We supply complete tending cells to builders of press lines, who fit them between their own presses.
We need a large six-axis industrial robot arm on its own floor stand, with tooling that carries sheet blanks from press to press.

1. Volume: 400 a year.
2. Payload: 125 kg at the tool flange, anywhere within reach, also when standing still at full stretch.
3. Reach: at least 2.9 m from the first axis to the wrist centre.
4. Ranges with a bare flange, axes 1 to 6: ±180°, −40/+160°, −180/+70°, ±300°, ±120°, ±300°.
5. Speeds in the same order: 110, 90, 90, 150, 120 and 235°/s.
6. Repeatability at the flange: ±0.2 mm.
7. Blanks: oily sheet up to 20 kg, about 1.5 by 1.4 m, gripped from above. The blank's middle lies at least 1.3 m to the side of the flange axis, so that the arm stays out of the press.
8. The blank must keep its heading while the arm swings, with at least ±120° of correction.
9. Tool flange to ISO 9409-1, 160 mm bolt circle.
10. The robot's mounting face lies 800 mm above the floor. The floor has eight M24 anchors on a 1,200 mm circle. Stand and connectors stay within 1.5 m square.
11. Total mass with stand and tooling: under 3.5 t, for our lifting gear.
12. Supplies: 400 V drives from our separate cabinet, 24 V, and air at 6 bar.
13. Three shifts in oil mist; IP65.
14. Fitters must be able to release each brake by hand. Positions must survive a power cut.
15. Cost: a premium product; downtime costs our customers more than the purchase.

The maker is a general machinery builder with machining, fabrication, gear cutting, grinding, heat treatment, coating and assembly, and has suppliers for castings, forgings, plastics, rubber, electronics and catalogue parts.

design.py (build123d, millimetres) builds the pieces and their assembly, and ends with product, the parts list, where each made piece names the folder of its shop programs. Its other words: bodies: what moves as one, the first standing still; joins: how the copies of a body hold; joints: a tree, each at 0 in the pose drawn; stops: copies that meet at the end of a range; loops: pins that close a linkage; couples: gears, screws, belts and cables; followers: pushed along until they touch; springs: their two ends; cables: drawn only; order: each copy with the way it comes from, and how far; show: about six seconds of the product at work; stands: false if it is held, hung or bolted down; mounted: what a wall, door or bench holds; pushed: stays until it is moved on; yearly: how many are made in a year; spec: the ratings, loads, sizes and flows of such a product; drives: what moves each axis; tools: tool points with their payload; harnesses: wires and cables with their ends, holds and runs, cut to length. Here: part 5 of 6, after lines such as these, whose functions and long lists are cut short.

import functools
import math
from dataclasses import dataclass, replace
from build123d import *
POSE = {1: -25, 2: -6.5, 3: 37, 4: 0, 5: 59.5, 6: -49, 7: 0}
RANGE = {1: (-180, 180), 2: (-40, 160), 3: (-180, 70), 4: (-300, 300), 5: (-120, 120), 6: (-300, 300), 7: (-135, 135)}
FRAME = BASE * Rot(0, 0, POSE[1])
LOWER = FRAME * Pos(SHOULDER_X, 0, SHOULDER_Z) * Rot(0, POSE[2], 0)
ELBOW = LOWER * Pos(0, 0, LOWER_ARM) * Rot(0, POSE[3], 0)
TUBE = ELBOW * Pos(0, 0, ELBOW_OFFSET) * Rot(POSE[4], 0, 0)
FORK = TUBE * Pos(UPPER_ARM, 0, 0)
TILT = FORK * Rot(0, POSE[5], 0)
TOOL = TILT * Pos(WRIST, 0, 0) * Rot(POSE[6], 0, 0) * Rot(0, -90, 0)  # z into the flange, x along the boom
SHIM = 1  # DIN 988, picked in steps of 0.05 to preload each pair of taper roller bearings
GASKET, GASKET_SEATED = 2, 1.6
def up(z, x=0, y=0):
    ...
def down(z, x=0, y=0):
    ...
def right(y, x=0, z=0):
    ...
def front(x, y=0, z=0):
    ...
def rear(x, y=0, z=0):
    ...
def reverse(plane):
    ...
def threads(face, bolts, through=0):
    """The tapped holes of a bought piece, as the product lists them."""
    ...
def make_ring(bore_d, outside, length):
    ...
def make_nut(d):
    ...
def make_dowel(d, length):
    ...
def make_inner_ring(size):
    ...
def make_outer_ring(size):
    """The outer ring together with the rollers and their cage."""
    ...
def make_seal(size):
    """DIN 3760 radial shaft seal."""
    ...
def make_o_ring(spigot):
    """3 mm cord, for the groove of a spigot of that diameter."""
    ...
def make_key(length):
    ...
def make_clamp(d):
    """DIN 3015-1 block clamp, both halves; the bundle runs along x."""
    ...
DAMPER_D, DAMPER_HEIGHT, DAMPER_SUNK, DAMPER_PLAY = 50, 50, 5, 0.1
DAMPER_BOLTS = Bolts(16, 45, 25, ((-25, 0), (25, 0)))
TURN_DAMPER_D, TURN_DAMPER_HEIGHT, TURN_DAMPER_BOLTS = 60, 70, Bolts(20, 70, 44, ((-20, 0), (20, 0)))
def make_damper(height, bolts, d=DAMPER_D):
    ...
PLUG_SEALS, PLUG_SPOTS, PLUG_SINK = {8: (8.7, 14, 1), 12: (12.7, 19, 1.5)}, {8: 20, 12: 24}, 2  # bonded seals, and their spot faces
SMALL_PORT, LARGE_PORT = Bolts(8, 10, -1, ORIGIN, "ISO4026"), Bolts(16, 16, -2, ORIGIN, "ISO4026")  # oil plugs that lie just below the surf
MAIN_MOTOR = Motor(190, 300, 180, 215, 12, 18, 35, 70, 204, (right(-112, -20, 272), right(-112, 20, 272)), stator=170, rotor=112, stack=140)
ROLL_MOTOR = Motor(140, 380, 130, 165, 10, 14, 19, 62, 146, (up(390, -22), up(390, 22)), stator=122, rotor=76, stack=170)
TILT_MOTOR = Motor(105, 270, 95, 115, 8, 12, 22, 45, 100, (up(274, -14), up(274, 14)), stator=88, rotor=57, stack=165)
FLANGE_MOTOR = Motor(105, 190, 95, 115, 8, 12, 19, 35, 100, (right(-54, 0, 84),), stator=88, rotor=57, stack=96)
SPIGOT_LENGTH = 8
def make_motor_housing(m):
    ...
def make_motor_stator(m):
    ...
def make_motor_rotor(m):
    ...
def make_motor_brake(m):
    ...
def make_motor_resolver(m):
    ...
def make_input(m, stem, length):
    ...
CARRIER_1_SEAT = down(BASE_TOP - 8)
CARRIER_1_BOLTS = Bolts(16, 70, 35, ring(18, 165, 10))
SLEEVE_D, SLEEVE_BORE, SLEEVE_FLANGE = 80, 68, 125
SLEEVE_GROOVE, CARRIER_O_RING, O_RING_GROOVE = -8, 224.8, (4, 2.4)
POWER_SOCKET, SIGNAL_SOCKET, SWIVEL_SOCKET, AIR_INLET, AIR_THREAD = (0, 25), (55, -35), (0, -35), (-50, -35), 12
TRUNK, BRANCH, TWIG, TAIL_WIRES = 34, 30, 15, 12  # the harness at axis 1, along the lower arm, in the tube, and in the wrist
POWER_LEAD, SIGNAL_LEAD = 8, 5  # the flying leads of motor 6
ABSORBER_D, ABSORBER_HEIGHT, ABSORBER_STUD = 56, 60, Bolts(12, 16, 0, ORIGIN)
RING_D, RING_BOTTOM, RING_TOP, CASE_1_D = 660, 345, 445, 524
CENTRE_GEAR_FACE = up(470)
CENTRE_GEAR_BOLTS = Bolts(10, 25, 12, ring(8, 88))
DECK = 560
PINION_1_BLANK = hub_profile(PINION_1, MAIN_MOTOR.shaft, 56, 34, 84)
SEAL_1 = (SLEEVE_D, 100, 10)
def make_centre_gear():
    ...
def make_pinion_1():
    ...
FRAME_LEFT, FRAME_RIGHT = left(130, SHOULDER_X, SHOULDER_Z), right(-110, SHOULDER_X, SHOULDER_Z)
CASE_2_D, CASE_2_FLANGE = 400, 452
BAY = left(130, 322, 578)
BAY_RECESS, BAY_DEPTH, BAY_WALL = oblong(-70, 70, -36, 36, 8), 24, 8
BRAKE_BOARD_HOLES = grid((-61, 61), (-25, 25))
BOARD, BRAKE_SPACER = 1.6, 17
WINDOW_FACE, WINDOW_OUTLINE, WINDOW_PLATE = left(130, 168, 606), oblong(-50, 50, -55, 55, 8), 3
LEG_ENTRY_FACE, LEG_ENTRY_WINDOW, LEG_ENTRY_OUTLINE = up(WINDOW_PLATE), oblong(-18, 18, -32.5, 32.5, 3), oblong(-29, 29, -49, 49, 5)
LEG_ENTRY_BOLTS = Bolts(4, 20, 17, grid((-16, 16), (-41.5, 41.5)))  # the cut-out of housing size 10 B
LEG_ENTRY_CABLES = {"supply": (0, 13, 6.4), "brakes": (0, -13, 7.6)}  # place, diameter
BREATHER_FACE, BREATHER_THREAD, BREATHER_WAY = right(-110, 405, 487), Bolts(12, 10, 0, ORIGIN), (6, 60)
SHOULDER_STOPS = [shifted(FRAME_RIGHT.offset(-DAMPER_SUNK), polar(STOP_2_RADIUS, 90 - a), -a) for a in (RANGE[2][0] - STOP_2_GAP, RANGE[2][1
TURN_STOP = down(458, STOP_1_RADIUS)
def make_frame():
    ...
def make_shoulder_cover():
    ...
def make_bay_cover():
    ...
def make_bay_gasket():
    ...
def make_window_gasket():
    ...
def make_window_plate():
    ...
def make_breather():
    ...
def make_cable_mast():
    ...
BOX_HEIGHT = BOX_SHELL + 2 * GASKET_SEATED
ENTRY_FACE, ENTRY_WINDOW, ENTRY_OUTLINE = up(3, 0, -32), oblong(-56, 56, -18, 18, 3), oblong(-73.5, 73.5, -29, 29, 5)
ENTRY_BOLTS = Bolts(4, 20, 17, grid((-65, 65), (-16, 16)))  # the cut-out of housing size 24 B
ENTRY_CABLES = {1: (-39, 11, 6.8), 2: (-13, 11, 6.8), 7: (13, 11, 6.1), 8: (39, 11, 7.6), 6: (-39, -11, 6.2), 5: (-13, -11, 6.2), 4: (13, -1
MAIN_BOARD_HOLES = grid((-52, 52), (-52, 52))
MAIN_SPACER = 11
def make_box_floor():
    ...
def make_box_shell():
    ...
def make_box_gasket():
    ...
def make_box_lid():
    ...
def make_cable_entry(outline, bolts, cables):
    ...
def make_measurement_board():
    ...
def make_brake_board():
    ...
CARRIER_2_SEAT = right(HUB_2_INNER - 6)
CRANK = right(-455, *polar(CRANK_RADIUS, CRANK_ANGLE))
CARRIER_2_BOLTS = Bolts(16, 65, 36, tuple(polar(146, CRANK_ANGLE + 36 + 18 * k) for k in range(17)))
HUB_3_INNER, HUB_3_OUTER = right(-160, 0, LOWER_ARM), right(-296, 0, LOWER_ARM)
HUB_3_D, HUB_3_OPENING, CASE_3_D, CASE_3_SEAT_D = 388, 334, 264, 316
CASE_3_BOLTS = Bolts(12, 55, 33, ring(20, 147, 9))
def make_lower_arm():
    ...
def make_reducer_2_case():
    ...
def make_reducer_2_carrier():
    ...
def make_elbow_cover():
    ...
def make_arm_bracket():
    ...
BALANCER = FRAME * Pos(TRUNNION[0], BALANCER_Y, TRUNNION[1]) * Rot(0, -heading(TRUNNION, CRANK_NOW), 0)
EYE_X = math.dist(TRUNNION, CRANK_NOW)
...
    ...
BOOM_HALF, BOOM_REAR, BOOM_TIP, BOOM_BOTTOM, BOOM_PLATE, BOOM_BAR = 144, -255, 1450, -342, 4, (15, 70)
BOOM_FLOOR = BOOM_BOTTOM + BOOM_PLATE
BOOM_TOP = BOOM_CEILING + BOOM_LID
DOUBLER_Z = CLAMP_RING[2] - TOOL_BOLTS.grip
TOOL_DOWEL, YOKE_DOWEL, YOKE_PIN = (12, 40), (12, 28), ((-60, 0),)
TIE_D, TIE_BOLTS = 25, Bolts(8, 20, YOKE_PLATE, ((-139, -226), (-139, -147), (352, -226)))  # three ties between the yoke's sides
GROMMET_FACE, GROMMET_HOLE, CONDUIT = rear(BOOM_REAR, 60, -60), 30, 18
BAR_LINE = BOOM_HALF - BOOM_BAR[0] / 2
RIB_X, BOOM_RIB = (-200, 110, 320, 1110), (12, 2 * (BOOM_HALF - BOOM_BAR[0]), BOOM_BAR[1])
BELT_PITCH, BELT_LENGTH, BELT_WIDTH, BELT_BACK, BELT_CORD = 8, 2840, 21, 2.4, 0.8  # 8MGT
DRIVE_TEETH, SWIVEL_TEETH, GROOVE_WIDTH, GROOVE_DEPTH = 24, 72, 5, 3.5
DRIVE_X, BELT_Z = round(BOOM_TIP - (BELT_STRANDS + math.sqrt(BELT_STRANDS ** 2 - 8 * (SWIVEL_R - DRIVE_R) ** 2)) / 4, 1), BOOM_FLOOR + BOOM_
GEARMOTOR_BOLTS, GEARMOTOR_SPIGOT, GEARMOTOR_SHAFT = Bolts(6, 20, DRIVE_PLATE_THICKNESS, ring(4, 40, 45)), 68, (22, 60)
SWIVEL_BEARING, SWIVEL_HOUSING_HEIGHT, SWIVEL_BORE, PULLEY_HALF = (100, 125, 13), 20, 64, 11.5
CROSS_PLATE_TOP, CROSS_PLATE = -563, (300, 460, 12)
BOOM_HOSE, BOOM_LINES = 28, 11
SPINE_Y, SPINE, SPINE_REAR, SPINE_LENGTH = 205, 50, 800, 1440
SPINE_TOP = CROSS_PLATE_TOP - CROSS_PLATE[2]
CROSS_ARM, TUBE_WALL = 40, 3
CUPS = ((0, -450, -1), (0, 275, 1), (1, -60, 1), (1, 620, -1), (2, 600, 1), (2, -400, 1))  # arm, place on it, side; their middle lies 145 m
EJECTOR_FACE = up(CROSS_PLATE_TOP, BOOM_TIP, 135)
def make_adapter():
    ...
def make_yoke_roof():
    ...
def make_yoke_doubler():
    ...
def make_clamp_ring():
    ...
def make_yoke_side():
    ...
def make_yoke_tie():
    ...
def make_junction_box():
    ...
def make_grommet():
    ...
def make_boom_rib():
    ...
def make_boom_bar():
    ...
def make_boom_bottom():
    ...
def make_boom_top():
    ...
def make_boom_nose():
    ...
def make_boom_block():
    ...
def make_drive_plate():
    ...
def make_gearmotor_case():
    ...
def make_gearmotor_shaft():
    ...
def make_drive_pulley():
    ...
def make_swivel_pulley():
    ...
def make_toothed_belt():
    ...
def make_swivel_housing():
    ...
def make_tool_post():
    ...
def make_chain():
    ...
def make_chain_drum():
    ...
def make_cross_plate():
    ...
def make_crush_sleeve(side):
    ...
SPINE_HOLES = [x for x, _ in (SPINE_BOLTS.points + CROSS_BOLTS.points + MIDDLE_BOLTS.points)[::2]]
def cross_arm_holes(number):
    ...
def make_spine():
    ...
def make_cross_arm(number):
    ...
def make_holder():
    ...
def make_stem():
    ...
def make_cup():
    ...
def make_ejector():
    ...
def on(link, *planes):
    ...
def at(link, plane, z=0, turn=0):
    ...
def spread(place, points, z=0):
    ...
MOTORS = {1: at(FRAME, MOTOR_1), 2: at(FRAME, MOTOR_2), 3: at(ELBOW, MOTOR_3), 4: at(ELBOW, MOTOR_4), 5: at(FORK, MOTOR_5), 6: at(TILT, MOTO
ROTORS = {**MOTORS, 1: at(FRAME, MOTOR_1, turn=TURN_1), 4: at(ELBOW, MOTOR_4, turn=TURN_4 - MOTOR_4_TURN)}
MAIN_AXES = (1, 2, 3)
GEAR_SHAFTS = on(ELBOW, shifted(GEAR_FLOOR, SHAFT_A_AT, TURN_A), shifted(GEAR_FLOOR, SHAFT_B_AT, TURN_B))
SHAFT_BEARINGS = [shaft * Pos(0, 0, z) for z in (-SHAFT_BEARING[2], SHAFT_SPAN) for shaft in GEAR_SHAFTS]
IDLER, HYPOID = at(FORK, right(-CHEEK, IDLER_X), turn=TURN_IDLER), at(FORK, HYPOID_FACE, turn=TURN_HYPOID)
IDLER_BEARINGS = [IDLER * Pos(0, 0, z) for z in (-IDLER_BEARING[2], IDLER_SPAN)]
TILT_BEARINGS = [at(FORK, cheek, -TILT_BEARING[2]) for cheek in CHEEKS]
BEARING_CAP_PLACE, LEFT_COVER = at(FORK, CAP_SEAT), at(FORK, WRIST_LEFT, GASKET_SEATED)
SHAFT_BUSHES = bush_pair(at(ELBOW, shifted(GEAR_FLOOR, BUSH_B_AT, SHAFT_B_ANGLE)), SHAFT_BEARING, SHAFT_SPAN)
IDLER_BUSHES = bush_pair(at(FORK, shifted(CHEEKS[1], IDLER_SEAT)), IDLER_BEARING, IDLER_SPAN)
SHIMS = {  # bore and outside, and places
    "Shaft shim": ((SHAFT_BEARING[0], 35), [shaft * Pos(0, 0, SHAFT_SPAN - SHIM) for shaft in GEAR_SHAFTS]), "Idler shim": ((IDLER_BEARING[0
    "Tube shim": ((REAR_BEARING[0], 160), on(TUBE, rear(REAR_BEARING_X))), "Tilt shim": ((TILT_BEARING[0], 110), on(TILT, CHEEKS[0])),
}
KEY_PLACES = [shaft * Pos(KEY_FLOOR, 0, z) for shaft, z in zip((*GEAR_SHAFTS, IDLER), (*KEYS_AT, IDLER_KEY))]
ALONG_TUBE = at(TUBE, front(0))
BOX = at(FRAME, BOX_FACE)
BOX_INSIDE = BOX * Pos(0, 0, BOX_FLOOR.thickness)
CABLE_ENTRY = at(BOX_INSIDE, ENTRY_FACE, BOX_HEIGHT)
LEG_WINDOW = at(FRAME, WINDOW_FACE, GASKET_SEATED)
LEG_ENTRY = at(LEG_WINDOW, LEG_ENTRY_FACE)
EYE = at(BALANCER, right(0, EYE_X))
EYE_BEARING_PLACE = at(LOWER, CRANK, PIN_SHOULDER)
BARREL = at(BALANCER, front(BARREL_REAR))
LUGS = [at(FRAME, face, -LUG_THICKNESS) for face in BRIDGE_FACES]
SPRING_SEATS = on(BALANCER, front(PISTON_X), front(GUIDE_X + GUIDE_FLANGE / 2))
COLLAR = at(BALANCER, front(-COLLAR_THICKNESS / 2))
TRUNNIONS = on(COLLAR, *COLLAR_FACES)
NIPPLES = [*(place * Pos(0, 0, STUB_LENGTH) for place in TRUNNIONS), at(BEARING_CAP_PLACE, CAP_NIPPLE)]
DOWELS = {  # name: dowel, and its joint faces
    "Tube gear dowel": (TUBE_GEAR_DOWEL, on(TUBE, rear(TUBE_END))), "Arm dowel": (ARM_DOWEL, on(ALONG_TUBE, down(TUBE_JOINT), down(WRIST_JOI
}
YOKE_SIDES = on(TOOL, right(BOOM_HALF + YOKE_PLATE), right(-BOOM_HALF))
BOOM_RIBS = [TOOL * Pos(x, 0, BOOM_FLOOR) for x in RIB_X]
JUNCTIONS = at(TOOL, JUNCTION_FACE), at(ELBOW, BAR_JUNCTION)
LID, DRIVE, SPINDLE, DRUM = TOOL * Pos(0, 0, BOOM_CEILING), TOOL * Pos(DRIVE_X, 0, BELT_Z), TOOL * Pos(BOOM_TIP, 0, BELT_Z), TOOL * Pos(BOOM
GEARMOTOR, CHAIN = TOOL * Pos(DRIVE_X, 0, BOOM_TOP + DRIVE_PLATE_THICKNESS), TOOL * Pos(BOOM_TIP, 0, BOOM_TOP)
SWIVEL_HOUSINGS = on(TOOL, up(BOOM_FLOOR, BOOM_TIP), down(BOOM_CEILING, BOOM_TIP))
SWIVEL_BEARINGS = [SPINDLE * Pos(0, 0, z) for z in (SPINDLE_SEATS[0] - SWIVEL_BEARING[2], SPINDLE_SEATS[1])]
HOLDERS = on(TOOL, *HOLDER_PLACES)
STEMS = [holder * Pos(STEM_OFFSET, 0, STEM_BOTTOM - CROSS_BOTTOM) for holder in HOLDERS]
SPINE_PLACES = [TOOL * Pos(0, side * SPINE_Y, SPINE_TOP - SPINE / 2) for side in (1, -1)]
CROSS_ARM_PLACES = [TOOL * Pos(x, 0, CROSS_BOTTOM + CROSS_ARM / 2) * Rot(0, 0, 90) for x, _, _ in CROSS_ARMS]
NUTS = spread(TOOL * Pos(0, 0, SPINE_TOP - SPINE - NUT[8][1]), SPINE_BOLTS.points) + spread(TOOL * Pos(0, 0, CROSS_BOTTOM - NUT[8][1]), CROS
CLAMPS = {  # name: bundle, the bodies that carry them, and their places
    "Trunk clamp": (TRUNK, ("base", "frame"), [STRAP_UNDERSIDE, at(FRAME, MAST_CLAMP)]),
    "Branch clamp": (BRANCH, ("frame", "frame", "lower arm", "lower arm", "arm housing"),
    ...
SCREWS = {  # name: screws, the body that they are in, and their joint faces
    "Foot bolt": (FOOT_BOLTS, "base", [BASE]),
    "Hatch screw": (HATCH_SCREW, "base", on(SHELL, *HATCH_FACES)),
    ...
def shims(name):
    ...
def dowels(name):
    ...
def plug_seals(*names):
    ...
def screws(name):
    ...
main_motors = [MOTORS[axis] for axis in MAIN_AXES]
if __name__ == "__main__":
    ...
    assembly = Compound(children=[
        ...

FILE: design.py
        FRAME * Pos(0, 0, RING_TOP + 6) * make_o_ring(CASE_1_D),  # Reducer 1 O-ring-1
        at(FRAME, CENTRE_GEAR_FACE) * make_centre_gear(),  # Centre gear-1
        ROTORS[1] * Pos(0, 0, -SPIGOT_LENGTH - PINION_1_BLANK[-1][1]) * make_pinion_1(),  # Pinion 1-1
        FRAME * make_frame(),  # Frame-1
        FRAME * Pos(0, 0, DECK - SEAL_1[2]) * make_seal(SEAL_1),  # Sleeve seal-1
        *[place * make_motor_housing(MAIN_MOTOR) for place in main_motors],  # Main motor housing
        *[place * make_motor_stator(MAIN_MOTOR) for place in main_motors],  # Main motor stator
        *[ROTORS[axis] * make_motor_rotor(MAIN_MOTOR) for axis in MAIN_AXES],  # Main motor rotor

        *[place * make_motor_brake(MAIN_MOTOR) for place in main_motors],  # Main motor brake
        *[place * make_motor_resolver(MAIN_MOTOR) for place in main_motors],  # Main motor resolver
        *[place * Pos(0, 0, -3.5) * make_o_ring(MAIN_MOTOR.spigot) for place in main_motors],  # Main motor O-ring
        at(FRAME, FRAME_LEFT) * make_shoulder_cover(),  # Shoulder cover-1
        at(FRAME, FRAME_RIGHT) * make_reducer_2_case(),  # Reducer 2 case-1
        at(LOWER, CARRIER_2_SEAT) * make_reducer_2_carrier(),  # Reducer 2 carrier-1
        ROTORS[2] * make_input(MAIN_MOTOR, 44, 280),  # Reducer 2 input-1
        at(FRAME, FRAME_RIGHT, -12) * make_o_ring(CASE_2_D),  # Reducer 2 O-ring-1
        *[place * make_damper(DAMPER_HEIGHT, DAMPER_BOLTS) for place in on(FRAME, *SHOULDER_STOPS)],  # Shoulder damper
        at(FRAME, TURN_STOP) * make_damper(TURN_DAMPER_HEIGHT, TURN_DAMPER_BOLTS, TURN_DAMPER_D),  # Turn damper-1
        *[place * make_ring(3.2, 6, BRAKE_SPACER) for place in spread(at(FRAME, BAY, -BAY_DEPTH), BRAKE_BOARD_HOLES)],  # Brake board spacer
        at(FRAME, BAY, BRAKE_SPACER - BAY_DEPTH) * make_brake_board(),  # Brake board-1
        at(FRAME, BAY) * make_bay_gasket(),  # Bay gasket-1
        at(FRAME, BAY, GASKET_SEATED) * make_bay_cover(),  # Bay cover-1
        at(FRAME, WINDOW_FACE) * make_window_gasket(),  # Window gasket-1
        LEG_WINDOW * make_window_plate(),  # Window plate-1
        LEG_ENTRY * make_cable_entry(LEG_ENTRY_OUTLINE, LEG_ENTRY_BOLTS, LEG_ENTRY_CABLES),  # Leg entry-1
        at(FRAME, BREATHER_FACE) * make_breather(),  # Breather-1
        BOX * make_box_floor(),  # Box floor-1
        *[place * make_ring(3.2, 6, MAIN_SPACER) for place in spread(BOX_INSIDE, MAIN_BOARD_HOLES)],  # Measurement board spacer
        BOX_INSIDE * Pos(0, 0, MAIN_SPACER) * make_measurement_board(),  # Measurement board-1
        *[BOX_INSIDE * Pos(0, 0, z) * make_box_gasket() for z in (0, BOX_HEIGHT - GASKET_SEATED)],  # Box gasket
        BOX_INSIDE * Pos(0, 0, GASKET_SEATED) * make_box_shell(),  # Box shell-1
        BOX_INSIDE * Pos(0, 0, BOX_HEIGHT) * make_box_lid(),  # Box lid-1
        CABLE_ENTRY * make_cable_entry(ENTRY_OUTLINE, ENTRY_BOLTS, ENTRY_CABLES),  # Cable entry-1
        FRAME * make_cable_mast(),  # Cable mast-1
        *[place * make_lug() for place in LUGS],  # Lug
        *[place * make_bush() for place in LUGS],  # Bush
        FRAME * make_cable_bridge(),  # Cable bridge-1
        BARREL * make_barrel(),  # Barrel-1
        BARREL * make_barrel_lid(),  # Barrel lid-1
        at(BALANCER, front(BARREL_FRONT)) * make_barrel_head(),  # Barrel head-1
        at(BALANCER, front(BARREL_FRONT + HEAD_INSIDE)) * make_guide_ring(),  # Guide ring-1
        at(BALANCER, front(BARREL_FRONT + HEAD_INSIDE + WIPER_SEAT)) * make_wiper(),  # Rod wiper-1
        COLLAR * make_collar(),  # Collar-1
        *[place * make_trunnion_sleeve() for place in TRUNNIONS],  # Trunnion sleeve
        *[place * make_grease_nipple() for place in NIPPLES],  # Grease nipple
        SPRING_SEATS[0] * make_piston(),  # Piston-1
        SPRING_SEATS[0] * Pos(0, 0, PISTON_REAR) * make_piston_band(),  # Piston band-1
        SPRING_SEATS[0] * Pos(0, 0, ROD_SEAT) * make_rod(),  # Rod-1
        at(BALANCER, front(EYE_X - EYE_SHANK + EYE_STUD.length)) * make_stud(),  # Eye stud-1
        EYE * make_rod_eye(),  # Rod eye-1
        at(EYE, up(EYE_WIDTH / 2)) * make_eye_retainer(),  # Eye retainer-1
        *[place * make_outer_spring() for place in SPRING_SEATS],  # Outer spring
        *[place * Pos(0, 0, SPRING_STEPS[1]) * make_middle_spring() for place in SPRING_SEATS],  # Middle spring
        *[place * Pos(0, 0, SPRING_STEPS[2]) * make_inner_spring() for place in SPRING_SEATS],  # Inner spring
        at(BALANCER, front(GUIDE_X)) * make_spring_guide(),  # Spring guide-1
        at(BALANCER, front(GUIDE_X - GUIDE_LENGTH / 2)) * make_guide_bush(),  # Guide bush-1
        EYE_BEARING_PLACE * make_outer_ring(EYE_BEARING),  # Eye bearing outer ring-1
        EYE_BEARING_PLACE * make_inner_ring(EYE_BEARING),  # Eye bearing inner ring-1
        at(LOWER, CRANK) * make_crank_pin(),  # Crank pin-1
        EYE_BEARING_PLACE * Pos(0, 0, EYE_BEARING[2]) * make_pin_washer(),  # Pin washer-1
        LOWER * make_lower_arm(),  # Lower arm-1
        at(LOWER, HUB_3_OUTER) * make_elbow_cover(),  # Elbow cover-1
        LOWER * make_arm_bracket(),  # Arm bracket-1
        at(LOWER, HUB_3_INNER) * make_reducer_3_case(),  # Reducer 3 case-1
        at(ELBOW, CARRIER_3_SEAT) * make_reducer_3_carrier(),  # Reducer 3 carrier-1
        ROTORS[3] * make_input(MAIN_MOTOR, 44, 328),  # Reducer 3 input-1
        at(LOWER, HUB_3_INNER, 12) * make_o_ring(CASE_3_D),  # Reducer 3 O-ring-1
        at(ELBOW, CARRIER_3_SEAT, O_RING_GROOVE[1] - 1.5) * make_o_ring(CARRIER_3_O_RING),  # Carrier 3 O-ring-1
        ELBOW * make_arm_housing(),  # Arm housing-1
        *[place * make_damper(DAMPER_3_HEIGHT, DAMPER_3_BOLTS) for place in on(ELBOW, *ELBOW_STOPS)],  # Elbow damper
        MOTORS[4] * make_motor_housing(ROLL_MOTOR),  # Roll motor housing-1
        MOTORS[4] * make_motor_stator(ROLL_MOTOR),  # Roll motor stator-1
        ROTORS[4] * make_motor_rotor(ROLL_MOTOR),  # Roll motor rotor-1
        MOTORS[4] * make_motor_brake(ROLL_MOTOR),  # Roll motor brake-1
        MOTORS[4] * make_motor_resolver(ROLL_MOTOR),  # Roll motor resolver-1
        MOTORS[4] * Pos(0, 0, -3.5) * make_o_ring(ROLL_MOTOR.spigot),  # Roll motor O-ring-1
        ROTORS[4] * Pos(0, 0, -SPIGOT_LENGTH - PINION_4_BLANK[-1][1]) * make_pinion_4(),  # Pinion 4-1
        GEAR_SHAFTS[0] * make_shaft_a(),  # Shaft A-1
        GEAR_SHAFTS[0] * Pos(0, 0, WHEEL_A_FACE[0]) * make_wheel_a(),  # Wheel A-1
        GEAR_SHAFTS[1] * make_shaft_b(),  # Shaft B-1
        GEAR_SHAFTS[1] * Pos(0, 0, WHEEL_B_FACE[0]) * make_wheel_b(),  # Wheel B-1
        *[place * make_key(KEY_LENGTH) for place in KEY_PLACES],  # Key
        *[place * make_outer_ring(SHAFT_BEARING) for place in SHAFT_BEARINGS],  # Shaft bearing outer ring
        *[place * make_inner_ring(SHAFT_BEARING) for place in SHAFT_BEARINGS],  # Shaft bearing inner ring
        *[place * make_shaft_bush() for place in SHAFT_BUSHES],  # Shaft bush
        *shims("Shaft shim"),  # Shaft shim
        *shims("Tube shim"),  # Tube shim
        *shims("Idler shim"),  # Idler shim
        *shims("Tilt shim"),  # Tilt shim
        *plug_seals("Frame oil plug", "Wrist oil plug", "Drain plug"),  # Small plug seal
        *plug_seals("Shoulder oil plug", "Gear cover oil plug"),  # Large plug seal
        at(TUBE, front(FRONT_BEARING_X)) * make_outer_ring(FRONT_BEARING),  # Front bearing outer ring-1
        at(TUBE, front(FRONT_BEARING_X)) * make_inner_ring(FRONT_BEARING),  # Front bearing inner ring-1
        at(TUBE, front(REAR_BEARING_X)) * make_outer_ring(REAR_BEARING),  # Rear bearing outer ring-1
        at(TUBE, front(REAR_BEARING_X)) * make_inner_ring(REAR_BEARING),  # Rear bearing inner ring-1
        at(ELBOW, reverse(NOSE)) * make_seal(SEAL_4),  # Tube seal-1
        at(TUBE, rear(TUBE_END)) * make_tube_gear(),  # Tube gear-1
        at(TUBE, rear(TAIL_TUBE_X)) * make_tail_tube(),  # Tail tube-1
        at(ELBOW, CASE_FACE) * make_gear_cover(),  # Gear cover-1
        *[place * make_dowel(8, 20) for place in spread(at(ELBOW, CASE_FACE), GEAR_COVER_DOWELS, -11)],  # Gear cover dowel
        at(ELBOW, reverse(TAIL_BRACKET_FACE)) * make_seal(SEAL_TAIL),  # Tail seal-1
        ELBOW * make_tail_bracket(),  # Tail bracket-1
        ELBOW * make_rail(),  # Rail-1
        at(ELBOW, RIB_FACE) * make_rail_plate(),  # Rail plate-1
        at(ELBOW, RIB_FACE) * make_rail_stay(),  # Rail stay-1
        ELBOW * make_elbow_bracket(),  # Elbow bracket-1
        at(ELBOW, VALVE_FACE) * make_valve_island(),  # Valve island-1
        ALONG_TUBE * make_arm_tube(),  # Arm tube-1
        ALONG_TUBE * make_extender(),  # Extender-1
        *dowels("Tube gear dowel"),  # Tube gear dowel
        *dowels("Arm dowel"),  # Arm dowel
        *[place * make_hose_post() for place in on(ELBOW, *POST_FACES)],  # Hose post
        ELBOW * make_hose_bar(),  # Hose bar-1
        FORK * make_wrist_housing(),  # Wrist housing-1
        *[place * make_buffer() for place in on(FORK, *BUFFER_SEATS)],  # Wrist buffer
        at(FORK, WRIST_LEFT) * make_left_gasket(),  # Left gasket-1
        LEFT_COVER * make_left_cover(),  # Left cover-1
        BEARING_CAP_PLACE * make_bearing_cap(),  # Bearing cap-1
        BEARING_CAP_PLACE * Pos(0, 0, CAP_HEIGHT) * Rot(180, 0, 0) * make_seal(CAP_SEAL),  # Cap seal-1
        at(FORK, WRIST_RIGHT) * make_right_cover(),  # Right cover-1
        *[place * make_dowel(6, 16) for place in spread(at(FORK, WRIST_RIGHT), RIGHT_COVER_DOWELS, -9)],  # Right cover dowel
        MOTORS[5] * make_tilt_motor_housing(),  # Tilt motor housing-1
        MOTORS[5] * make_cable_carrier(),  # Cable carrier-1
        MOTORS[5] * make_motor_stator(TILT_MOTOR),  # Tilt motor stator-1
        ROTORS[5] * make_motor_rotor(TILT_MOTOR),  # Tilt motor rotor-1
        MOTORS[5] * make_motor_brake(TILT_MOTOR),  # Tilt motor brake-1
        MOTORS[5] * make_motor_resolver(TILT_MOTOR),  # Tilt motor resolver-1
        *[place * make_o_ring(TILT_MOTOR.spigot) for place in (MOTORS[5] * Pos(0, 0, -3.5), MOTORS[6] * Pos(0, 0, -3.5), at(FORK, PINION_SEAT, -10))],  # Wrist motor O-ring
        at(FORK, HYPOID_FACE) * make_hypoid_housing(),  # Hypoid housing-1
        HYPOID * make_hypoid_wheel(),  # Hypoid wheel-1
        ROTORS[5] * make_hypoid_pinion(),  # Hypoid pinion-1
        at(FORK, PINION_SEAT) * make_pinion_housing(),  # Pinion housing-1
        at(FORK, PINION_SEAT) * make_pinion_shim(),  # Pinion shim-1
        at(FORK, HYPOID_FACE) * make_cartridge_shim(),  # Cartridge shim-1
        HYPOID * Pos(0, 0, PINION_5_FACE[1]) * Rot(180, 0, 0) * make_pinion_5(),  # Pinion 5-1
        IDLER * make_idler_shaft(),  # Idler shaft-1
        IDLER * Pos(0, 0, IDLER_WHEEL_FACE[0]) * make_idler_wheel(),  # Idler wheel-1
        *[place * make_outer_ring(IDLER_BEARING) for place in IDLER_BEARINGS],  # Idler bearing outer ring
        *[place * make_inner_ring(IDLER_BEARING) for place in IDLER_BEARINGS],  # Idler bearing inner ring
        *[place * make_idler_bush() for place in IDLER_BUSHES],  # Idler bush
        *[place * make_outer_ring(TILT_BEARING) for place in TILT_BEARINGS],  # Tilt bearing outer ring
        *[place * make_inner_ring(TILT_BEARING) for place in TILT_BEARINGS],  # Tilt bearing inner ring
        *[place * Pos(0, 0, -TILT_RELIEF[1] - SEAL_5[2]) * make_seal(SEAL_5) for place in TILT_BEARINGS],  # Tilt seal
        TILT * make_tilt_housing(),  # Tilt housing-1
        at(TILT, SYNC_PLATE_FACE) * make_sync_plate(),  # Sync plate-1
        at(TILT, TILT_FACES[0]) * make_hollow_trunnion(),  # Hollow trunnion-1
        at(TILT, TILT_FACES[1]) * make_tilt_gear(),  # Tilt gear-1
        *[place * make_dowel(*TILT_DOWEL) for place in spread(at(TILT, TILT_FACES[1]), TILT_GEAR_DOWELS, -TILT_DOWEL[1] / 2)],  # Tilt gear dowel
        MOTORS[6] * make_motor_housing(FLANGE_MOTOR),  # Flange motor housing-1
        MOTORS[6] * make_motor_stator(FLANGE_MOTOR),  # Flange motor stator-1
        ROTORS[6] * make_motor_rotor(FLANGE_MOTOR),  # Flange motor rotor-1
        MOTORS[6] * make_motor_brake(FLANGE_MOTOR),  # Flange motor brake-1
        MOTORS[6] * make_motor_resolver(FLANGE_MOTOR),  # Flange motor resolver-1
        TILT * make_reducer_6_case(),  # Reducer 6 case-1
        TOOL * make_reducer_6_carrier(),  # Reducer 6 carrier-1
        ROTORS[6] * make_input(FLANGE_MOTOR, 20, 70),  # Reducer 6 input-1
        at(TILT, TILT_FRONT, -8) * make_o_ring(CASE_6_D),  # Reducer 6 O-ring-1
        TOOL * make_tool_flange(),  # Tool flange-1
        *dowels("Flange dowel"),  # Flange dowel
        TOOL * Pos(*FLANGE_PIN[0], 12 - TOOL_DOWEL[1]) * make_dowel(*TOOL_DOWEL),  # Tool dowel-1
        TOOL * Pos(*YOKE_PIN[0], -YOKE_DOWEL[1]) * make_dowel(*YOKE_DOWEL),  # Yoke dowel-1
        TOOL * make_adapter(),  # Adapter-1
        TOOL * make_yoke_roof(),  # Yoke roof-1
        TOOL * Pos(0, 0, DOUBLER_Z) * make_yoke_doubler(),  # Yoke doubler-1
        at(TOOL, down(DOUBLER_Z)) * make_clamp_ring(),  # Clamp ring-1
        *[place * make_yoke_side() for place in YOKE_SIDES],  # Yoke side
        *[place * make_yoke_tie() for place in spread(at(TOOL, right(BOOM_HALF)), TIE_BOLTS.points)],  # Yoke tie
        *[place * make_junction_box() for place in JUNCTIONS],  # Junction box
        at(TOOL, GROMMET_FACE) * make_grommet(),  # Grommet-1
        *[place * make_boom_rib() for place in BOOM_RIBS],  # Boom rib
        *[TOOL * Pos(0, side * BAR_LINE, BOOM_FLOOR) * make_boom_bar() for side in (1, -1)],  # Boom bar
        TOOL * Pos(0, 0, BOOM_BOTTOM) * make_boom_bottom(),  # Boom bottom-1
        LID * make_boom_top(),  # Boom top-1
        TOOL * Pos(BOOM_TIP, 0, BOOM_FLOOR) * make_boom_nose(),  # Boom nose-1
        TOOL * Pos(DRIVE_X, 0, BOOM_FLOOR) * make_boom_block(),  # Boom block-1
        TOOL * Pos(DRIVE_X, 0, BOOM_TOP) * make_drive_plate(),  # Drive plate-1
        GEARMOTOR * make_gearmotor_case(),  # Gearmotor case-1
        GEARMOTOR * make_gearmotor_shaft(),  # Gearmotor shaft-1
        DRIVE * make_drive_pulley(),  # Drive pulley-1
        TOOL * Pos(0, 0, BELT_Z) * make_toothed_belt(),  # Toothed belt-1
        SPINDLE * make_swivel_pulley(),  # Swivel pulley-1
        *[place * make_swivel_housing() for place in SWIVEL_HOUSINGS],  # Swivel housing
        *[place * make_outer_ring(SWIVEL_BEARING) for place in SWIVEL_BEARINGS],  # Swivel bearing outer ring
        *[place * make_inner_ring(SWIVEL_BEARING) for place in SWIVEL_BEARINGS],  # Swivel bearing inner ring
        CHAIN * make_chain(),  # Energy chain-1
        DRUM * make_chain_drum(),  # Chain drum-1
        TOOL * Pos(BOOM_TIP, 0, CROSS_PLATE_TOP) * make_tool_post(),  # Tool post-1
        TOOL * Pos(0, 0, SPINE_TOP) * make_cross_plate(),  # Cross plate-1
        at(TOOL, EJECTOR_FACE) * make_ejector(),  # Ejector-1
        *[place * make_spine() for place in SPINE_PLACES],  # Spine
        *[place * Pos(x, 0, TUBE_WALL - SPINE / 2) * make_crush_sleeve(SPINE) for place in SPINE_PLACES for x in SPINE_HOLES],  # Spine sleeve
        CROSS_ARM_PLACES[0] * make_cross_arm(0),  # Inner cross arm-1
        CROSS_ARM_PLACES[1] * make_cross_arm(1),  # Middle cross arm-1
        CROSS_ARM_PLACES[2] * make_cross_arm(2),  # Outer cross arm-1
        *[place * Pos(x, 0, TUBE_WALL - CROSS_ARM / 2) * make_crush_sleeve(CROSS_ARM) for k, place in enumerate(CROSS_ARM_PLACES) for x in cross_arm_holes(k)],  # Arm sleeve
        *[place * make_nut(8) for place in NUTS],  # Nut
        *[place * make_holder() for place in HOLDERS],  # Holder
        *[place * make_stem() for place in STEMS],  # Stem
        *[place * make_cup() for place in STEMS],  # Suction cup
        *[place * make_clamp(TRUNK) for place in CLAMPS["Trunk clamp"][2]],  # Trunk clamp
        *[place * make_clamp(BRANCH) for place in CLAMPS["Branch clamp"][2]],  # Branch clamp
        *[place * make_clamp(TWIG) for place in CLAMPS["Twig clamp"][2]],  # Twig clamp
        CLAMPS["Wire clamp"][2][0] * make_clamp(TAIL_WIRES),  # Wire clamp-1
        CLAMPS["Power lead clamp"][2][0] * make_clamp(POWER_LEAD),  # Power lead clamp-1
        CLAMPS["Signal lead clamp"][2][0] * make_clamp(SIGNAL_LEAD),  # Signal lead clamp-1
        *[place * make_clamp(HOSE_D) for place in CLAMPS["Hose clamp"][2]],  # Hose clamp
        CLAMPS["Boom clamp"][2][0] * make_clamp(BOOM_HOSE),  # Boom clamp-1
        *[place * make_clamp(BOOM_LINES) for place in CLAMPS["Line clamp"][2]],  # Line clamp
        CLAMPS["Conduit clamp"][2][0] * make_clamp(CONDUIT),  # Conduit clamp-1
        *screws("Foot bolt"),  # Foot bolt
        *screws("Hatch screw"),  # Hatch screw
        *screws("Stop cheek screw"),  # Stop cheek screw
        *screws("Drain plug"),  # Drain plug
        *screws("Carrier 1 screw"),  # Carrier 1 screw
        *screws("Sleeve screw"),  # Sleeve screw
        *screws("Band screw"),  # Band screw
        *screws("Socket plate screw"),  # Socket plate screw
        *screws("Power socket screw"),  # Power socket screw
        *screws("Signal socket screw"),  # Signal socket screw
        *screws("Strap screw"),  # Strap screw
        *screws("Earth screw"),  # Earth screw
        *screws("Sync bracket screw"),  # Sync bracket screw
        *screws("Ring screw"),  # Ring screw
        *screws("Centre gear screw"),  # Centre gear screw
        *screws("Main motor screw"),  # Main motor screw
        *screws("Frame oil plug"),  # Frame oil plug
        *screws("Case 2 screw"),  # Case 2 screw
        *screws("Shoulder cover screw"),  # Shoulder cover screw
        *screws("Shoulder oil plug"),  # Shoulder oil plug
        *screws("Shoulder damper screw"),  # Shoulder damper screw
        *screws("Turn damper screw"),  # Turn damper screw
        *screws("Level plug"),  # Level plug
        *screws("Brake board screw"),  # Brake board screw
        *screws("Bay screw"),  # Bay screw
        *screws("Window screw"),  # Window screw
        *screws("Leg entry screw"),  # Leg entry screw
        *screws("Box screw"),  # Box screw
        *screws("Measurement board screw"),  # Measurement board screw
        *screws("Box lid screw"),  # Box lid screw
        *screws("Cable entry screw"),  # Cable entry screw
        *screws("Mast screw"),  # Mast screw
        *screws("Lug screw"),  # Lug screw
        *screws("Bridge screw"),  # Bridge screw
        *screws("Barrel lid screw"),  # Barrel lid screw
        *screws("Jack hole plug"),  # Jack hole plug
        *screws("Piston bolt"),  # Piston bolt
        *screws("Eye retainer screw"),  # Eye retainer screw
        *screws("Crank pin screw"),  # Crank pin screw
        *screws("Crank set screw"),  # Crank set screw
        *screws("Carrier 2 screw"),  # Carrier 2 screw
        *screws("Case 3 screw"),  # Case 3 screw
        *screws("Elbow cover screw"),  # Elbow cover screw
        *screws("Arm bracket screw"),  # Arm bracket screw
        *screws("Carrier 3 screw"),  # Carrier 3 screw
        *screws("Elbow damper screw"),  # Elbow damper screw
        *screws("Elbow oil plug"),  # Elbow oil plug
        *screws("Case 3 oil plug"),  # Case 3 oil plug
        *screws("Roll motor screw"),  # Roll motor screw
        *screws("Gear case plug"),  # Gear case plug
        *screws("Gear cover screw"),  # Gear cover screw
        *screws("Gear cover oil plug"),  # Gear cover oil plug
        *screws("Tail bracket screw"),  # Tail bracket screw
        *screws("Rail plate screw"),  # Rail plate screw
        *screws("Rail stay screw"),  # Rail stay screw
        *screws("Rail screw"),  # Rail screw
        *screws("Rail tip screw"),  # Rail tip screw
        *screws("Elbow bracket screw"),  # Elbow bracket screw
        *screws("Valve screw"),  # Valve screw
        *screws("Tube gear screw"),  # Tube gear screw
        *screws("Tube screw"),  # Tube screw
        *screws("Wrist screw"),  # Wrist screw
        *screws("Hose post screw"),  # Hose post screw
        *screws("Tilt motor screw"),  # Tilt motor screw
        *screws("Wrist motor screw"),  # Wrist motor screw
        *screws("Sump plug"),  # Sump plug
        *screws("Bearing cap screw"),  # Bearing cap screw
        *screws("Cable carrier screw"),  # Cable carrier screw
        *screws("Cheek plug"),  # Cheek plug
        *screws("Hypoid screw"),  # Hypoid screw
        *screws("Left cover screw"),  # Left cover screw
        *screws("Right cover screw"),  # Right cover screw
        *screws("Wrist oil plug"),  # Wrist oil plug
        *screws("Trunnion screw"),  # Trunnion screw
        *screws("Tilt gear screw"),  # Tilt gear screw
        *screws("Case 6 screw"),  # Case 6 screw
        *screws("Case 6 grease plug"),  # Case 6 grease plug
        *screws("Sync plate screw"),  # Sync plate screw
        *screws("Flange screw"),  # Flange screw
        *screws("Tool screw"),  # Tool screw
        *screws("Yoke screw"),  # Yoke screw
        *screws("Tie screw"),  # Tie screw
        *screws("Junction box screw"),  # Junction box screw
        *screws("Rib screw"),  # Rib screw
        *screws("Rib end screw"),  # Rib end screw
        *screws("Boom plug"),  # Boom plug
        *screws("Boom bottom screw"),  # Boom bottom screw
        *screws("Boom top screw"),  # Boom top screw
        *screws("Boom tip screw"),  # Boom tip screw
        *screws("Boom block screw"),  # Boom block screw
        *screws("Drive plate screw"),  # Drive plate screw
        *screws("Gearmotor screw"),  # Gearmotor screw
        *screws("Floor housing screw"),  # Floor housing screw
        *screws("Lid housing screw"),  # Lid housing screw
        *screws("Post top screw"),  # Post top screw
        *screws("Post foot screw"),  # Post foot screw
        *screws("Chain screw"),  # Chain screw
        *screws("Spine screw"),  # Spine screw
        *screws("Cross arm screw"),  # Cross arm screw
        *screws("Middle arm screw"),  # Middle arm screw
        *screws("Holder screw"),  # Holder screw
        *screws("Stem set screw"),  # Stem set screw
        *screws("Ejector screw"),  # Ejector screw
        *screws("Trunk clamp screw"),  # Trunk clamp screw
        *screws("Branch clamp screw"),  # Branch clamp screw
        *screws("Twig clamp screw"),  # Twig clamp screw
        *screws("Wire clamp screw"),  # Wire clamp screw
        *screws("Power lead clamp screw"),  # Power lead clamp screw
        *screws("Signal lead clamp screw"),  # Signal lead clamp screw
        *screws("Hose clamp screw"),  # Hose clamp screw
        *screws("Boom clamp screw"),  # Boom clamp screw
        *screws("Line clamp screw"),  # Line clamp screw
        *screws("Conduit clamp screw"),  # Conduit clamp screw
    ])


# ---------------------------------------------------------------- product
ORANGE, GREY, LIGHT_GREY, BLACK = "#e8601c paint", "#8a8d8f paint", "#c4c6c4 paint", "black paint"

IRON, CAST_ALLOY, STEEL, GEAR_STEEL, TEMPERED = "ductile iron", "aluminium A356", "mild steel S235", "case-hardening steel 16MnCr5", "alloy steel 42CrMo4"
ALLOY, ALLOY_SHEET, BRONZE, C45, SHAFT_STEEL = "aluminium 6061-T6", "aluminium 5052-H32", "phosphor bronze", "steel C45", "hardened shaft steel"
STRONG_STEEL, WEAR_STEEL, STAINLESS = "structural steel S355", "wear steel 450 HB", "stainless steel 304"
MADE = {  # material and finish: pieces
    (IRON, ORANGE): ("Base", "Frame", "Lower arm", "Arm housing", "Arm tube", "Extender", "Tilt housing"),
    (CAST_ALLOY, ORANGE): ("Shoulder cover", "Gear cover", "Wrist housing", "Left cover", "Right cover"),
    (STEEL, GREY): ("Floor plate", "Pedestal shell", "Hatch cover", "Gusset", "Top plate"),
    (STEEL, ORANGE): ("Bay cover", "Window plate", "Elbow cover", "Cable mast", "Cable bridge", "Arm bracket", "Rail stay", "Barrel head", "Barrel lid", "Lug", "Stop cheek"),
    (STRONG_STEEL, ORANGE): ("Barrel", "Collar", "Rod eye"),
    (WEAR_STEEL, ORANGE): ("Stop pin",),
    (WEAR_STEEL, "blackened steel"): ("Clamp ring",),
    (STEEL, "zinc steel"): ("Socket plate", "Cable strap", "Sync bracket", "Tail bracket", "Cable carrier", "Piston", "Spring guide", "Eye retainer", "Pin washer", "Spine sleeve", "Arm sleeve"),
    (STAINLESS, "stainless steel"): ("Band", "Sync plate", "Pinion shim", "Cartridge shim"),
    # Bores and journals are ground after hardening
    (GEAR_STEEL, "steel"): ("Centre gear", "Pinion 1", "Pinion 4", "Shaft A", "Wheel A", "Shaft B", "Wheel B", "Tube gear", "Pinion 5", "Idler shaft", "Idler wheel", "Tilt gear"),
    (TEMPERED, "steel"): ("Crank pin", "Stop pivot", "Trunnion sleeve", "Hollow trunnion", "Tool flange"),
    (SHAFT_STEEL, "steel"): ("Rod",),
    (C45, "steel"): ("Cable sleeve", "Tail tube", "Shaft bush", "Idler bush"),
    (TEMPERED, "black paint"): tuple(SPRINGS),
    (BRONZE, "bronze"): ("Guide ring", "Guide bush", "Piston band", "Bush"),
    ("silicone", "clear"): ("Bay gasket",),
    ("silicone", "black rubber"): ("Window gasket", "Box gasket", "Left gasket"),
    (ALLOY_SHEET, GREY): ("Box floor", "Rail", "Elbow bracket"),
    (ALLOY_SHEET, LIGHT_GREY): ("Rail plate",),
    (ALLOY_SHEET, BLACK): ("Box lid", "Yoke roof", "Yoke doubler", "Yoke side"),
    (ALLOY_SHEET, ORANGE): ("Boom bottom", "Boom top", "Boom nose"),
    (ALLOY, BLACK): ("Box shell", "Adapter", "Tool post"),
    (ALLOY, GREY): ("Hose post", "Hose bar"),
    (ALLOY, ORANGE): ("Boom bar",),
    (ALLOY, "aluminium"): ("Bearing cap", "Swivel pulley", "Swivel housing", "Drive plate", "Boom block", "Boom rib", "Yoke tie", "Cross plate", "Spine", "Inner cross arm", "Middle cross arm", "Outer cross arm", "Holder"),
    ("FR4", "green plastic"): ("Measurement board", "Brake board"),
}
MOTOR_PARTS = {"housing": 0.3, "stator": 0.38, "rotor": 0.2, "brake": 0.1, "resolver": 0.02}  # shares of the mass
REDUCERS = {1: 49, 2: 249, 3: 200, 6: 102}
NUMBERS = {"base": 0, "frame": 1, "lower arm": 2, "arm housing": 3, "tube": 4, "tilt housing": 5, "tool": 6, "swivel": 7}


def bought(name, finish, material="steel", grams=None, **words):
    return {"bought": name, "finish": finish, "material": material, **({"grams": round(grams)} if grams else {}), **words}


def motor(name, title, grams, finish=ORANGE):
    return {f"{name} {part}": bought(f"AC servo motor {title} with 24 V brake, resolver and thermistor", finish if part == "housing" else "steel", grams=grams * share) for part, share in MOTOR_PARTS.items()}


# Gearboxes 1 to 5 are filled with oil and reducer 6 with grease, through their plugs; the balancer's trunnions and the left tilt bearing have nipples. No lubricant is drawn
def reducer(axis, title, tilting, grams, case=(), carrier=(), hub=(), finish=ORANGE):
    name = f"cycloidal reducer {title}, {REDUCERS[axis]} : 1, with main bearing for {tilting} kNm"
    return {f"Reducer {axis} {part}": bought(name, finish if part == "case" else "steel", grams=mass, threads=list(holes))
            for part, mass, holes in zip(("case", "carrier", "input"), grams, (case, carrier, hub))}


def bearing(name, title, size):
    return {f"{name} {part} ring": bought("{} {} x {} x {}".format(title, *size), "steel") for part in ("outer", "inner")}


def shaft_seal(size):
    return bought("shaft seal DIN 3760 {} x {} x {}".format(*size), "black rubber", "rubber NBR")


def o_ring(spigot):
    return {"bought": f"ORING {spigot - 4.8:g}x3", "material": "rubber NBR"}


def male(d, pitch, start, end):
    return [{"male": True, "d": d, "pitch": pitch, "from": [0, 0, start], "to": [0, 0, end]}]


HYPOID_UNIT = f"hypoid gearbox cartridge {HYPOID_RATIO} : 1"
GEARMOTOR_UNIT = "AC servo gearmotor 400 V 1.8 Nm 1.3 A 3000 rpm with brake and one-cable encoder, right-angle planetary gearbox 25 : 1"
CHAIN_UNIT = "rotary energy chain 50 x 64 with drum, 270 degrees, ready-harnessed with an 8 mm air hose and an M8 lead"
pieces = {
    **{name: {"folder": name.lower().replace(" ", "_"), "material": material, "finish": finish} for (material, finish), names in MADE.items() for name in names},
    **{name: {"bought": f"{bolts.kind} M{bolts.d}x{bolts.length}"} for name, (bolts, _, _) in SCREWS.items()},
    **motor("Main motor", "400 V 38 Nm 14 A 2000 rpm (3800 at most)", 34000),
    **motor("Roll motor", "400 V 19 Nm 7 A 2000 rpm", 21000),
    **motor("Tilt motor", "400 V 12 Nm 5 A 2000 rpm", 11500, BLACK),
    **motor("Flange motor", "400 V 7.5 Nm 4.8 A 4000 rpm", 7500, BLACK),
    **reducer(1, "hollow, 5900 Nm", 34, (105000, 88000, 7000), carrier=threads(CARRIER_1_SEAT, CARRIER_1_BOLTS), hub=threads(CENTRE_GEAR_FACE, CENTRE_GEAR_BOLTS, 16)),
    **reducer(2, "with taper rollers, 9000 Nm", 30, (54000, 103000, 3200), carrier=threads(Plane.XY, CARRIER_2_BOLTS)),
    **reducer(3, "5900 Nm", 11, (24500, 45000, 3800), case=threads(Plane.XY, CASE_3_BOLTS, 28) + threads(CASE_3_PORT, SMALL_PORT)),
    **reducer(6, "600 Nm", 2, (6500, 5000, 250), case=threads(MOTOR_6, FLANGE_MOTOR.bolts) + [hole for port in CASE_6_PORTS for hole in threads(port, SMALL_PORT)],
              carrier=threads(down(FLANGE_HUB), FLANGE_BOLTS), finish="blackened steel"),
    "Hypoid housing": bought(HYPOID_UNIT, "steel", grams=6500),
    "Hypoid wheel": bought(HYPOID_UNIT, "steel", grams=2800),
    "Hypoid pinion": bought(HYPOID_UNIT, "steel", grams=450),
    "Pinion housing": bought(HYPOID_UNIT, "steel", grams=2300),
    **bearing("Front bearing", "taper roller bearing 32930,", FRONT_BEARING),
    **bearing("Rear bearing", "taper roller bearing 32926,", REAR_BEARING),
    **bearing("Shaft bearing", "taper roller bearing 30205,", SHAFT_BEARING),
    **bearing("Idler bearing", "taper roller bearing 30204,", IDLER_BEARING),
    **bearing("Tilt bearing", "taper roller bearing 32918,", TILT_BEARING),
    **bearing("Eye bearing", "sealed spherical roller bearing BS2-2210-2RS,", EYE_BEARING),
    **bearing("Swivel bearing", "ball bearing 61820-2RS,", SWIVEL_BEARING),
    "Sleeve seal": shaft_seal(SEAL_1), "Tube seal": shaft_seal(SEAL_4), "Tail seal": shaft_seal(SEAL_TAIL), "Tilt seal": shaft_seal(SEAL_5), "Cap seal": shaft_seal(CAP_SEAL),
    "Reducer 1 O-ring": o_ring(CASE_1_D), "Reducer 2 O-ring": o_ring(CASE_2_D), "Reducer 3 O-ring": o_ring(CASE_3_D), "Reducer 6 O-ring": o_ring(CASE_6_D),
    "Sleeve O-ring": o_ring(SLEEVE_D), "Carrier 1 O-ring": o_ring(CARRIER_O_RING), "Carrier 3 O-ring": o_ring(CARRIER_3_O_RING),
    "Main motor O-ring": o_ring(MAIN_MOTOR.spigot), "Roll motor O-ring": o_ring(ROLL_MOTOR.spigot), "Wrist motor O-ring": o_ring(TILT_MOTOR.spigot),
    "Foot dowel": {"bought": "ISO2338 20x60"}, "Gear cover dowel": {"bought": "ISO2338 8x20"}, "Right cover dowel": {"bought": "ISO2338 6x16"},
    **{name: {"bought": "ISO2338 {}x{}".format(*size)} for name, size in (("Tool dowel", TOOL_DOWEL), ("Yoke dowel", YOKE_DOWEL))},
    **{name: {"bought": f"ISO2338 {dowel.d}x{dowel.length}"} for name, (dowel, _) in DOWELS.items()},
    "Foot washer": {"bought": "ISO7089 M24"}, "Nut": {"bought": "ISO4032 M8"},
    "Eye stud": bought(f"stud DIN 976-1 M24 x {ROD_STUD.length + EYE_STUD.length}, class 10.9, rolled thread", "blackened steel", threads=male(24, 3, 0, -ROD_STUD.length - EYE_STUD.length)),
    "Tilt gear dowel": {"bought": "ISO2338 {}x{}".format(*TILT_DOWEL)}, "Air coupling nut": {"bought": f"ISO4032 M{AIR_THREAD}"},
    **{name: bought("shim ring DIN 988 {} x {} x {}".format(*size, SHIM), "steel") for name, (size, _) in SHIMS.items()},
    **{name: bought("bonded seal {} x {} x {}".format(*PLUG_SEALS[d]), "zinc steel") for name, d in (("Small plug seal", 8), ("Large plug seal", 12))},
    "Rod wiper": bought("metal-cased rod wiper {} x {} x {}".format(*WIPER), "black rubber", "rubber NBR"),
    "Cable entry": bought("split cable entry frame, size 24, IP66, with 8 grommets", "black plastic", "PA6", 120),
    "Leg entry": bought("split cable entry frame, size 10, IP66, with 2 grommets", "black plastic", "PA6", 80),
    "Breather": bought("breather drain M12, IP66", "nickel", "brass", 20, threads=male(12, 1.75, 0, -BREATHER_THREAD.length)),
    "Grease nipple": bought("grease nipple DIN 71412 A M6", "zinc steel", threads=male(6, 1, 0, -NIPPLE_THREAD.length)),
    "Earth lock washer": bought("serrated lock washer DIN 6798 A 6.4", "zinc steel"),
    "Key": bought(f"parallel key DIN 6885 A 8 x 7 x {KEY_LENGTH}", "steel"),
    "Brake board spacer": bought(f"spacer 3.2 x 6 x {BRAKE_SPACER}", "brass", "brass"),
    "Measurement board spacer": bought(f"spacer 3.2 x 6 x {MAIN_SPACER}", "brass", "brass"),
    "Shoulder damper": bought(f"polyurethane buffer 100 x {DAMPER_D} x {DAMPER_HEIGHT}, 95 Shore A, on a steel core", "black rubber", grams=750),
    "Turn damper": bought(f"polyurethane buffer 100 x {TURN_DAMPER_D} x {TURN_DAMPER_HEIGHT}, 90 Shore A, on a steel core", "black rubber", grams=1500),
    "Stop absorber": bought(f"crash absorber, deforming, {ABSORBER_D} x {ABSORBER_HEIGHT}, 11 kJ over 34 mm, with M12 stud", "zinc steel", grams=520, threads=male(12, 1.75, 0, -ABSORBER_STUD.length)),
    "Elbow damper": bought(f"polyurethane buffer {DAMPER_D} x {DAMPER_3_HEIGHT} on a steel core", "black rubber", grams=190),
    "Wrist buffer": bought(f"polyurethane buffer {BUFFER_D} x {BUFFER_HEIGHT} with M8 stud", "black rubber", grams=30, threads=male(8, 1.25, 0, -BUFFER_STUD.length)),
    "Power socket": bought("heavy-duty bulkhead socket, size 24 B, 24 poles and leading earth contact, 830 V 40 A", "grey paint", "aluminium", 420),
    "Signal socket": bought("M23 flange socket, 17 poles", "nickel", "brass", 60),
    "Swivel socket": bought("M23 hybrid flange socket, 8 poles, 630 V", "nickel", "brass", 70),
    "Air coupling": bought("bulkhead push-in fitting for 8 mm hose, M12", "nickel", "brass", 30, threads=male(12, 1.75, 0, -16)),
    **{name: bought(f"block clamp DIN 3015-1, {d} mm", "black plastic", "PP") for name, (d, _, _) in CLAMPS.items()},
    "Valve island": bought("valve island, 4 x 5/2 and 4 inputs, CANopen, 24 V", "dark grey paint", "aluminium", 1800),
    "Ejector": bought("multi-stage vacuum ejector with 6 ports and vacuum switch", "aluminium", "aluminium", 1400),
    "Junction box": bought("die-cast junction box {} x {} x {}, with hose gland, M17 and M8 sockets and air fitting".format(*JUNCTION_BOX), "grey paint", "aluminium", 260),
    "Energy chain": bought(CHAIN_UNIT, "black plastic", "PA6", 1400),
    "Chain drum": bought(CHAIN_UNIT, "black plastic", "PA6", 600),
    "Gearmotor case": bought(GEARMOTOR_UNIT, BLACK, grams=5800, threads=threads(down(0), GEARMOTOR_BOLTS)),
    "Gearmotor shaft": bought(GEARMOTOR_UNIT, "steel", grams=700),
    "Drive pulley": bought(f"toothed pulley 8M-{DRIVE_TEETH}S-{BELT_WIDTH}, one flange, bored {GEARMOTOR_SHAFT[0]} with keyway", "blackened steel", grams=420),
    "Toothed belt": bought(f"toothed belt 8MGT-{BELT_LENGTH}-{BELT_WIDTH}", "black rubber", "polyurethane", 280),
    "Grommet": bought(f"split grommet for a {GROMMET_HOLE} mm hole and {CONDUIT} mm conduit", "black rubber", "rubber NBR"),
    "Stem": bought("spring level compensator, 20 x 318, M10", "chrome", "aluminium", 320, threads=[{"male": False, "d": 10, "pitch": 1.5, "from": [0, 0, 0], "to": [0, 0, 14]}]),
    "Suction cup": bought("bellows suction cup 78 mm with M10 nipple", "#1f4fa8 plastic", "polyurethane", 70, threads=male(10, 1.5, 0, 12)),
}
pieces["Tilt motor housing"]["threads"] = threads(CARRIER_FACE, CARRIER_BOLTS)
for name in ("Yoke screw", "Tie screw", "Boom bottom screw", "Boom block screw", "Floor housing screw", "Rib screw", "Rib end screw", "Boom plug"):
    pieces[name]["finish"] = "zinc steel"


def one(*names):
    return [name if name[-1].isdigit() and "-" in name[-3:] else f"{name}-1" for name in names]


def many(name, count, first=1):
    return [f"{name}-{first + k}" for k in range(count)]


def motor_copies(axis, parts=MOTOR_PARTS):
    name = {4: "Roll motor", 5: "Tilt motor", 6: "Flange motor"}.get(axis, "Main motor")
    return [f"{name} {part}-{axis if axis in MAIN_AXES else 1}" for part in parts]


def motor_case(axis):
    return motor_copies(axis, ("housing", "stator", "brake", "resolver"))


def rotor(axis):
    return motor_copies(axis, ("rotor",))


def rings(name, k=1):
    return [f"{name} outer ring-{k}", f"{name} inner ring-{k}"]


def spring_pack(k):
    return [f"{name}-{k}" for name in SPRINGS]


def screw_copies(name, face):
    count = len(SCREWS[name][0].points)
    return many(name, count, 1 + face * count)


bodies = {
    "base": [],
    "stop pin": one("Stop pin"),
    "frame": one("Frame", "Reducer 1 case", "Reducer 1 O-ring", "Sleeve seal", "Shoulder cover", "Reducer 2 case", "Reducer 2 O-ring", "Brake board", "Bay cover", "Box floor", "Measurement board", "Box shell", "Box lid",
                 "Cable entry", "Bay gasket", "Window gasket", "Window plate", "Leg entry", "Breather", "Turn damper", "Cable mast", "Cable bridge") + many("Box gasket", 2)
    + motor_case(1) + motor_case(2) + many("Main motor O-ring", 2) + many("Shoulder damper", 2) + many("Brake board spacer", 4) + many("Measurement board spacer", 4)
    + many("Lug", 2) + many("Bush", 2) + many("Small plug seal", 2) + many("Large plug seal", 2),
    "lower arm": one("Lower arm", "Reducer 2 carrier", "Crank pin", "Pin washer", "Eye bearing inner ring", "Elbow cover", "Arm bracket", "Reducer 3 case", "Reducer 3 O-ring"),
    "arm housing": one("Arm housing", "Reducer 3 carrier", "Carrier 3 O-ring", "Main motor O-ring-3", "Roll motor O-ring", "Front bearing outer ring", "Rear bearing outer ring", "Tube seal", "Gear cover", "Tail seal", "Tail bracket", "Rail",
                       "Rail plate", "Rail stay", "Elbow bracket", "Valve island", "Hose bar", "Junction box-2") + many("Hose post", 2) + motor_case(3) + motor_case(4) + many("Elbow damper", 2) + many("Shaft bearing outer ring", 4) + many("Gear cover dowel", 2)
    + many("Large plug seal", 2, 3) + many("Shaft bush", 2),
    "tube": one("Arm tube", "Extender", "Front bearing inner ring", "Rear bearing inner ring", "Tube shim", "Tube gear", "Tail tube", "Tube gear dowel", "Wrist housing", "Left cover", "Right cover", "Wrist motor O-ring",
                "Wrist motor O-ring-3", "Hypoid housing", "Pinion housing", "Pinion shim", "Cartridge shim", "Cable carrier", "Left gasket", "Bearing cap", "Cap seal", "Grease nipple-3")
    + many("Idler bush", 2) + motor_case(5) + many("Right cover dowel", 2) + many("Idler bearing outer ring", 2) + many("Tilt bearing outer ring", 2) + many("Tilt seal", 2)
    + many("Small plug seal", 2, 3) + many("Arm dowel", 2) + many("Wrist buffer", 2),
    "tilt housing": one("Tilt housing", "Sync plate", "Hollow trunnion", "Tilt shim", "Tilt gear", "Reducer 6 case", "Reducer 6 O-ring", "Wrist motor O-ring-2") + motor_case(6) + many("Tilt bearing inner ring", 2) + many("Tilt gear dowel", 2),
    "tool": one("Tool flange", "Reducer 6 carrier", "Flange dowel", "Tool dowel", "Yoke dowel", "Junction box", "Grommet", "Adapter", "Yoke roof", "Yoke doubler", "Clamp ring", "Boom bottom", "Boom top", "Boom nose", "Boom block",
                "Drive plate", "Gearmotor case", "Toothed belt", "Energy chain") + many("Yoke side", 2) + many("Boom bar", 2) + many("Boom rib", len(RIB_X)) + many("Yoke tie", len(TIE_BOLTS.points))
    + many("Swivel housing", 2) + many("Swivel bearing outer ring", 2),
    "swivel": one("Swivel pulley", "Chain drum", "Tool post", "Cross plate", "Ejector", "Inner cross arm", "Middle cross arm", "Outer cross arm") + many("Swivel bearing inner ring", 2) + many("Spine", 2) + many("Nut", len(NUTS))
    + many("Spine sleeve", 10) + many("Arm sleeve", 12) + many("Holder", len(CUPS)) + many("Stem", len(CUPS)) + many("Suction cup", len(CUPS)),
    "swivel drive": one("Gearmotor shaft", "Drive pulley"),
    "centre gear": one("Centre gear", "Reducer 1 input"),
    "rotor 1": rotor(1) + one("Pinion 1"),
    "rotor 2": rotor(2) + one("Reducer 2 input"),
    "rotor 3": rotor(3) + one("Reducer 3 input"),
    "rotor 4": rotor(4) + one("Pinion 4"),
    "rotor 5": rotor(5) + one("Hypoid pinion"),
    "rotor 6": rotor(6) + one("Reducer 6 input"),
    "shaft a": one("Shaft A", "Wheel A", "Key-1", "Shaft shim-1", "Shaft bearing inner ring-1", "Shaft bearing inner ring-3"),
    "shaft b": one("Shaft B", "Wheel B", "Key-2", "Shaft shim-2", "Shaft bearing inner ring-2", "Shaft bearing inner ring-4"),
    "idler": one("Idler shaft", "Idler wheel", "Key-3", "Idler shim") + many("Idler bearing inner ring", 2),
    "hypoid wheel": one("Hypoid wheel", "Pinion 5"),
    "barrel": one("Barrel", "Barrel lid", "Barrel head", "Guide ring", "Rod wiper", "Collar") + many("Trunnion sleeve", 2) + many("Grease nipple", 2),
    "rod": one("Rod", "Piston", "Piston band", *SPRINGS, "Eye stud", "Rod eye", "Eye retainer", "Eye bearing outer ring"),
    "spring guide": one("Spring guide", "Guide bush") + spring_pack(2),
}
for name, (_, carriers, faces) in SCREWS.items():
    for k in range(len(faces)):
        bodies[carriers if isinstance(carriers, str) else carriers[k]] += screw_copies(name, k)
for name, (_, carriers, _) in CLAMPS.items():
    for k, carrier in enumerate(carriers):
        bodies[carrier].append(f"{name}-{k + 1}")


def point(place, x=0, y=0, z=0):
    return [round(v, 4) for v in (place * Pos(x, y, z)).position]


def way(place, x=0, y=0, z=1):
    return [round(v, 7) for v in ((place * Pos(x, y, z)).position - place.position).normalized()]


def hinge(name, carrier, place, moves=None):
    return {"name": name, "type": "hinge", "on": carrier, "moves": moves or name, "at": point(place), "axis": way(place)}


def main_axis(number, place):
    links = list(NUMBERS)
    return {**hinge(f"axis {number}", links[number - 1], place, links[number]), "range": [end - POSE[number] for end in RANGE[number]]}


def mesh(follows, drive, gear, mate, *between):
    return {"follows": follows, "drive": drive, "ratio": -mate.teeth / gear.teeth, "between": one(*between)}
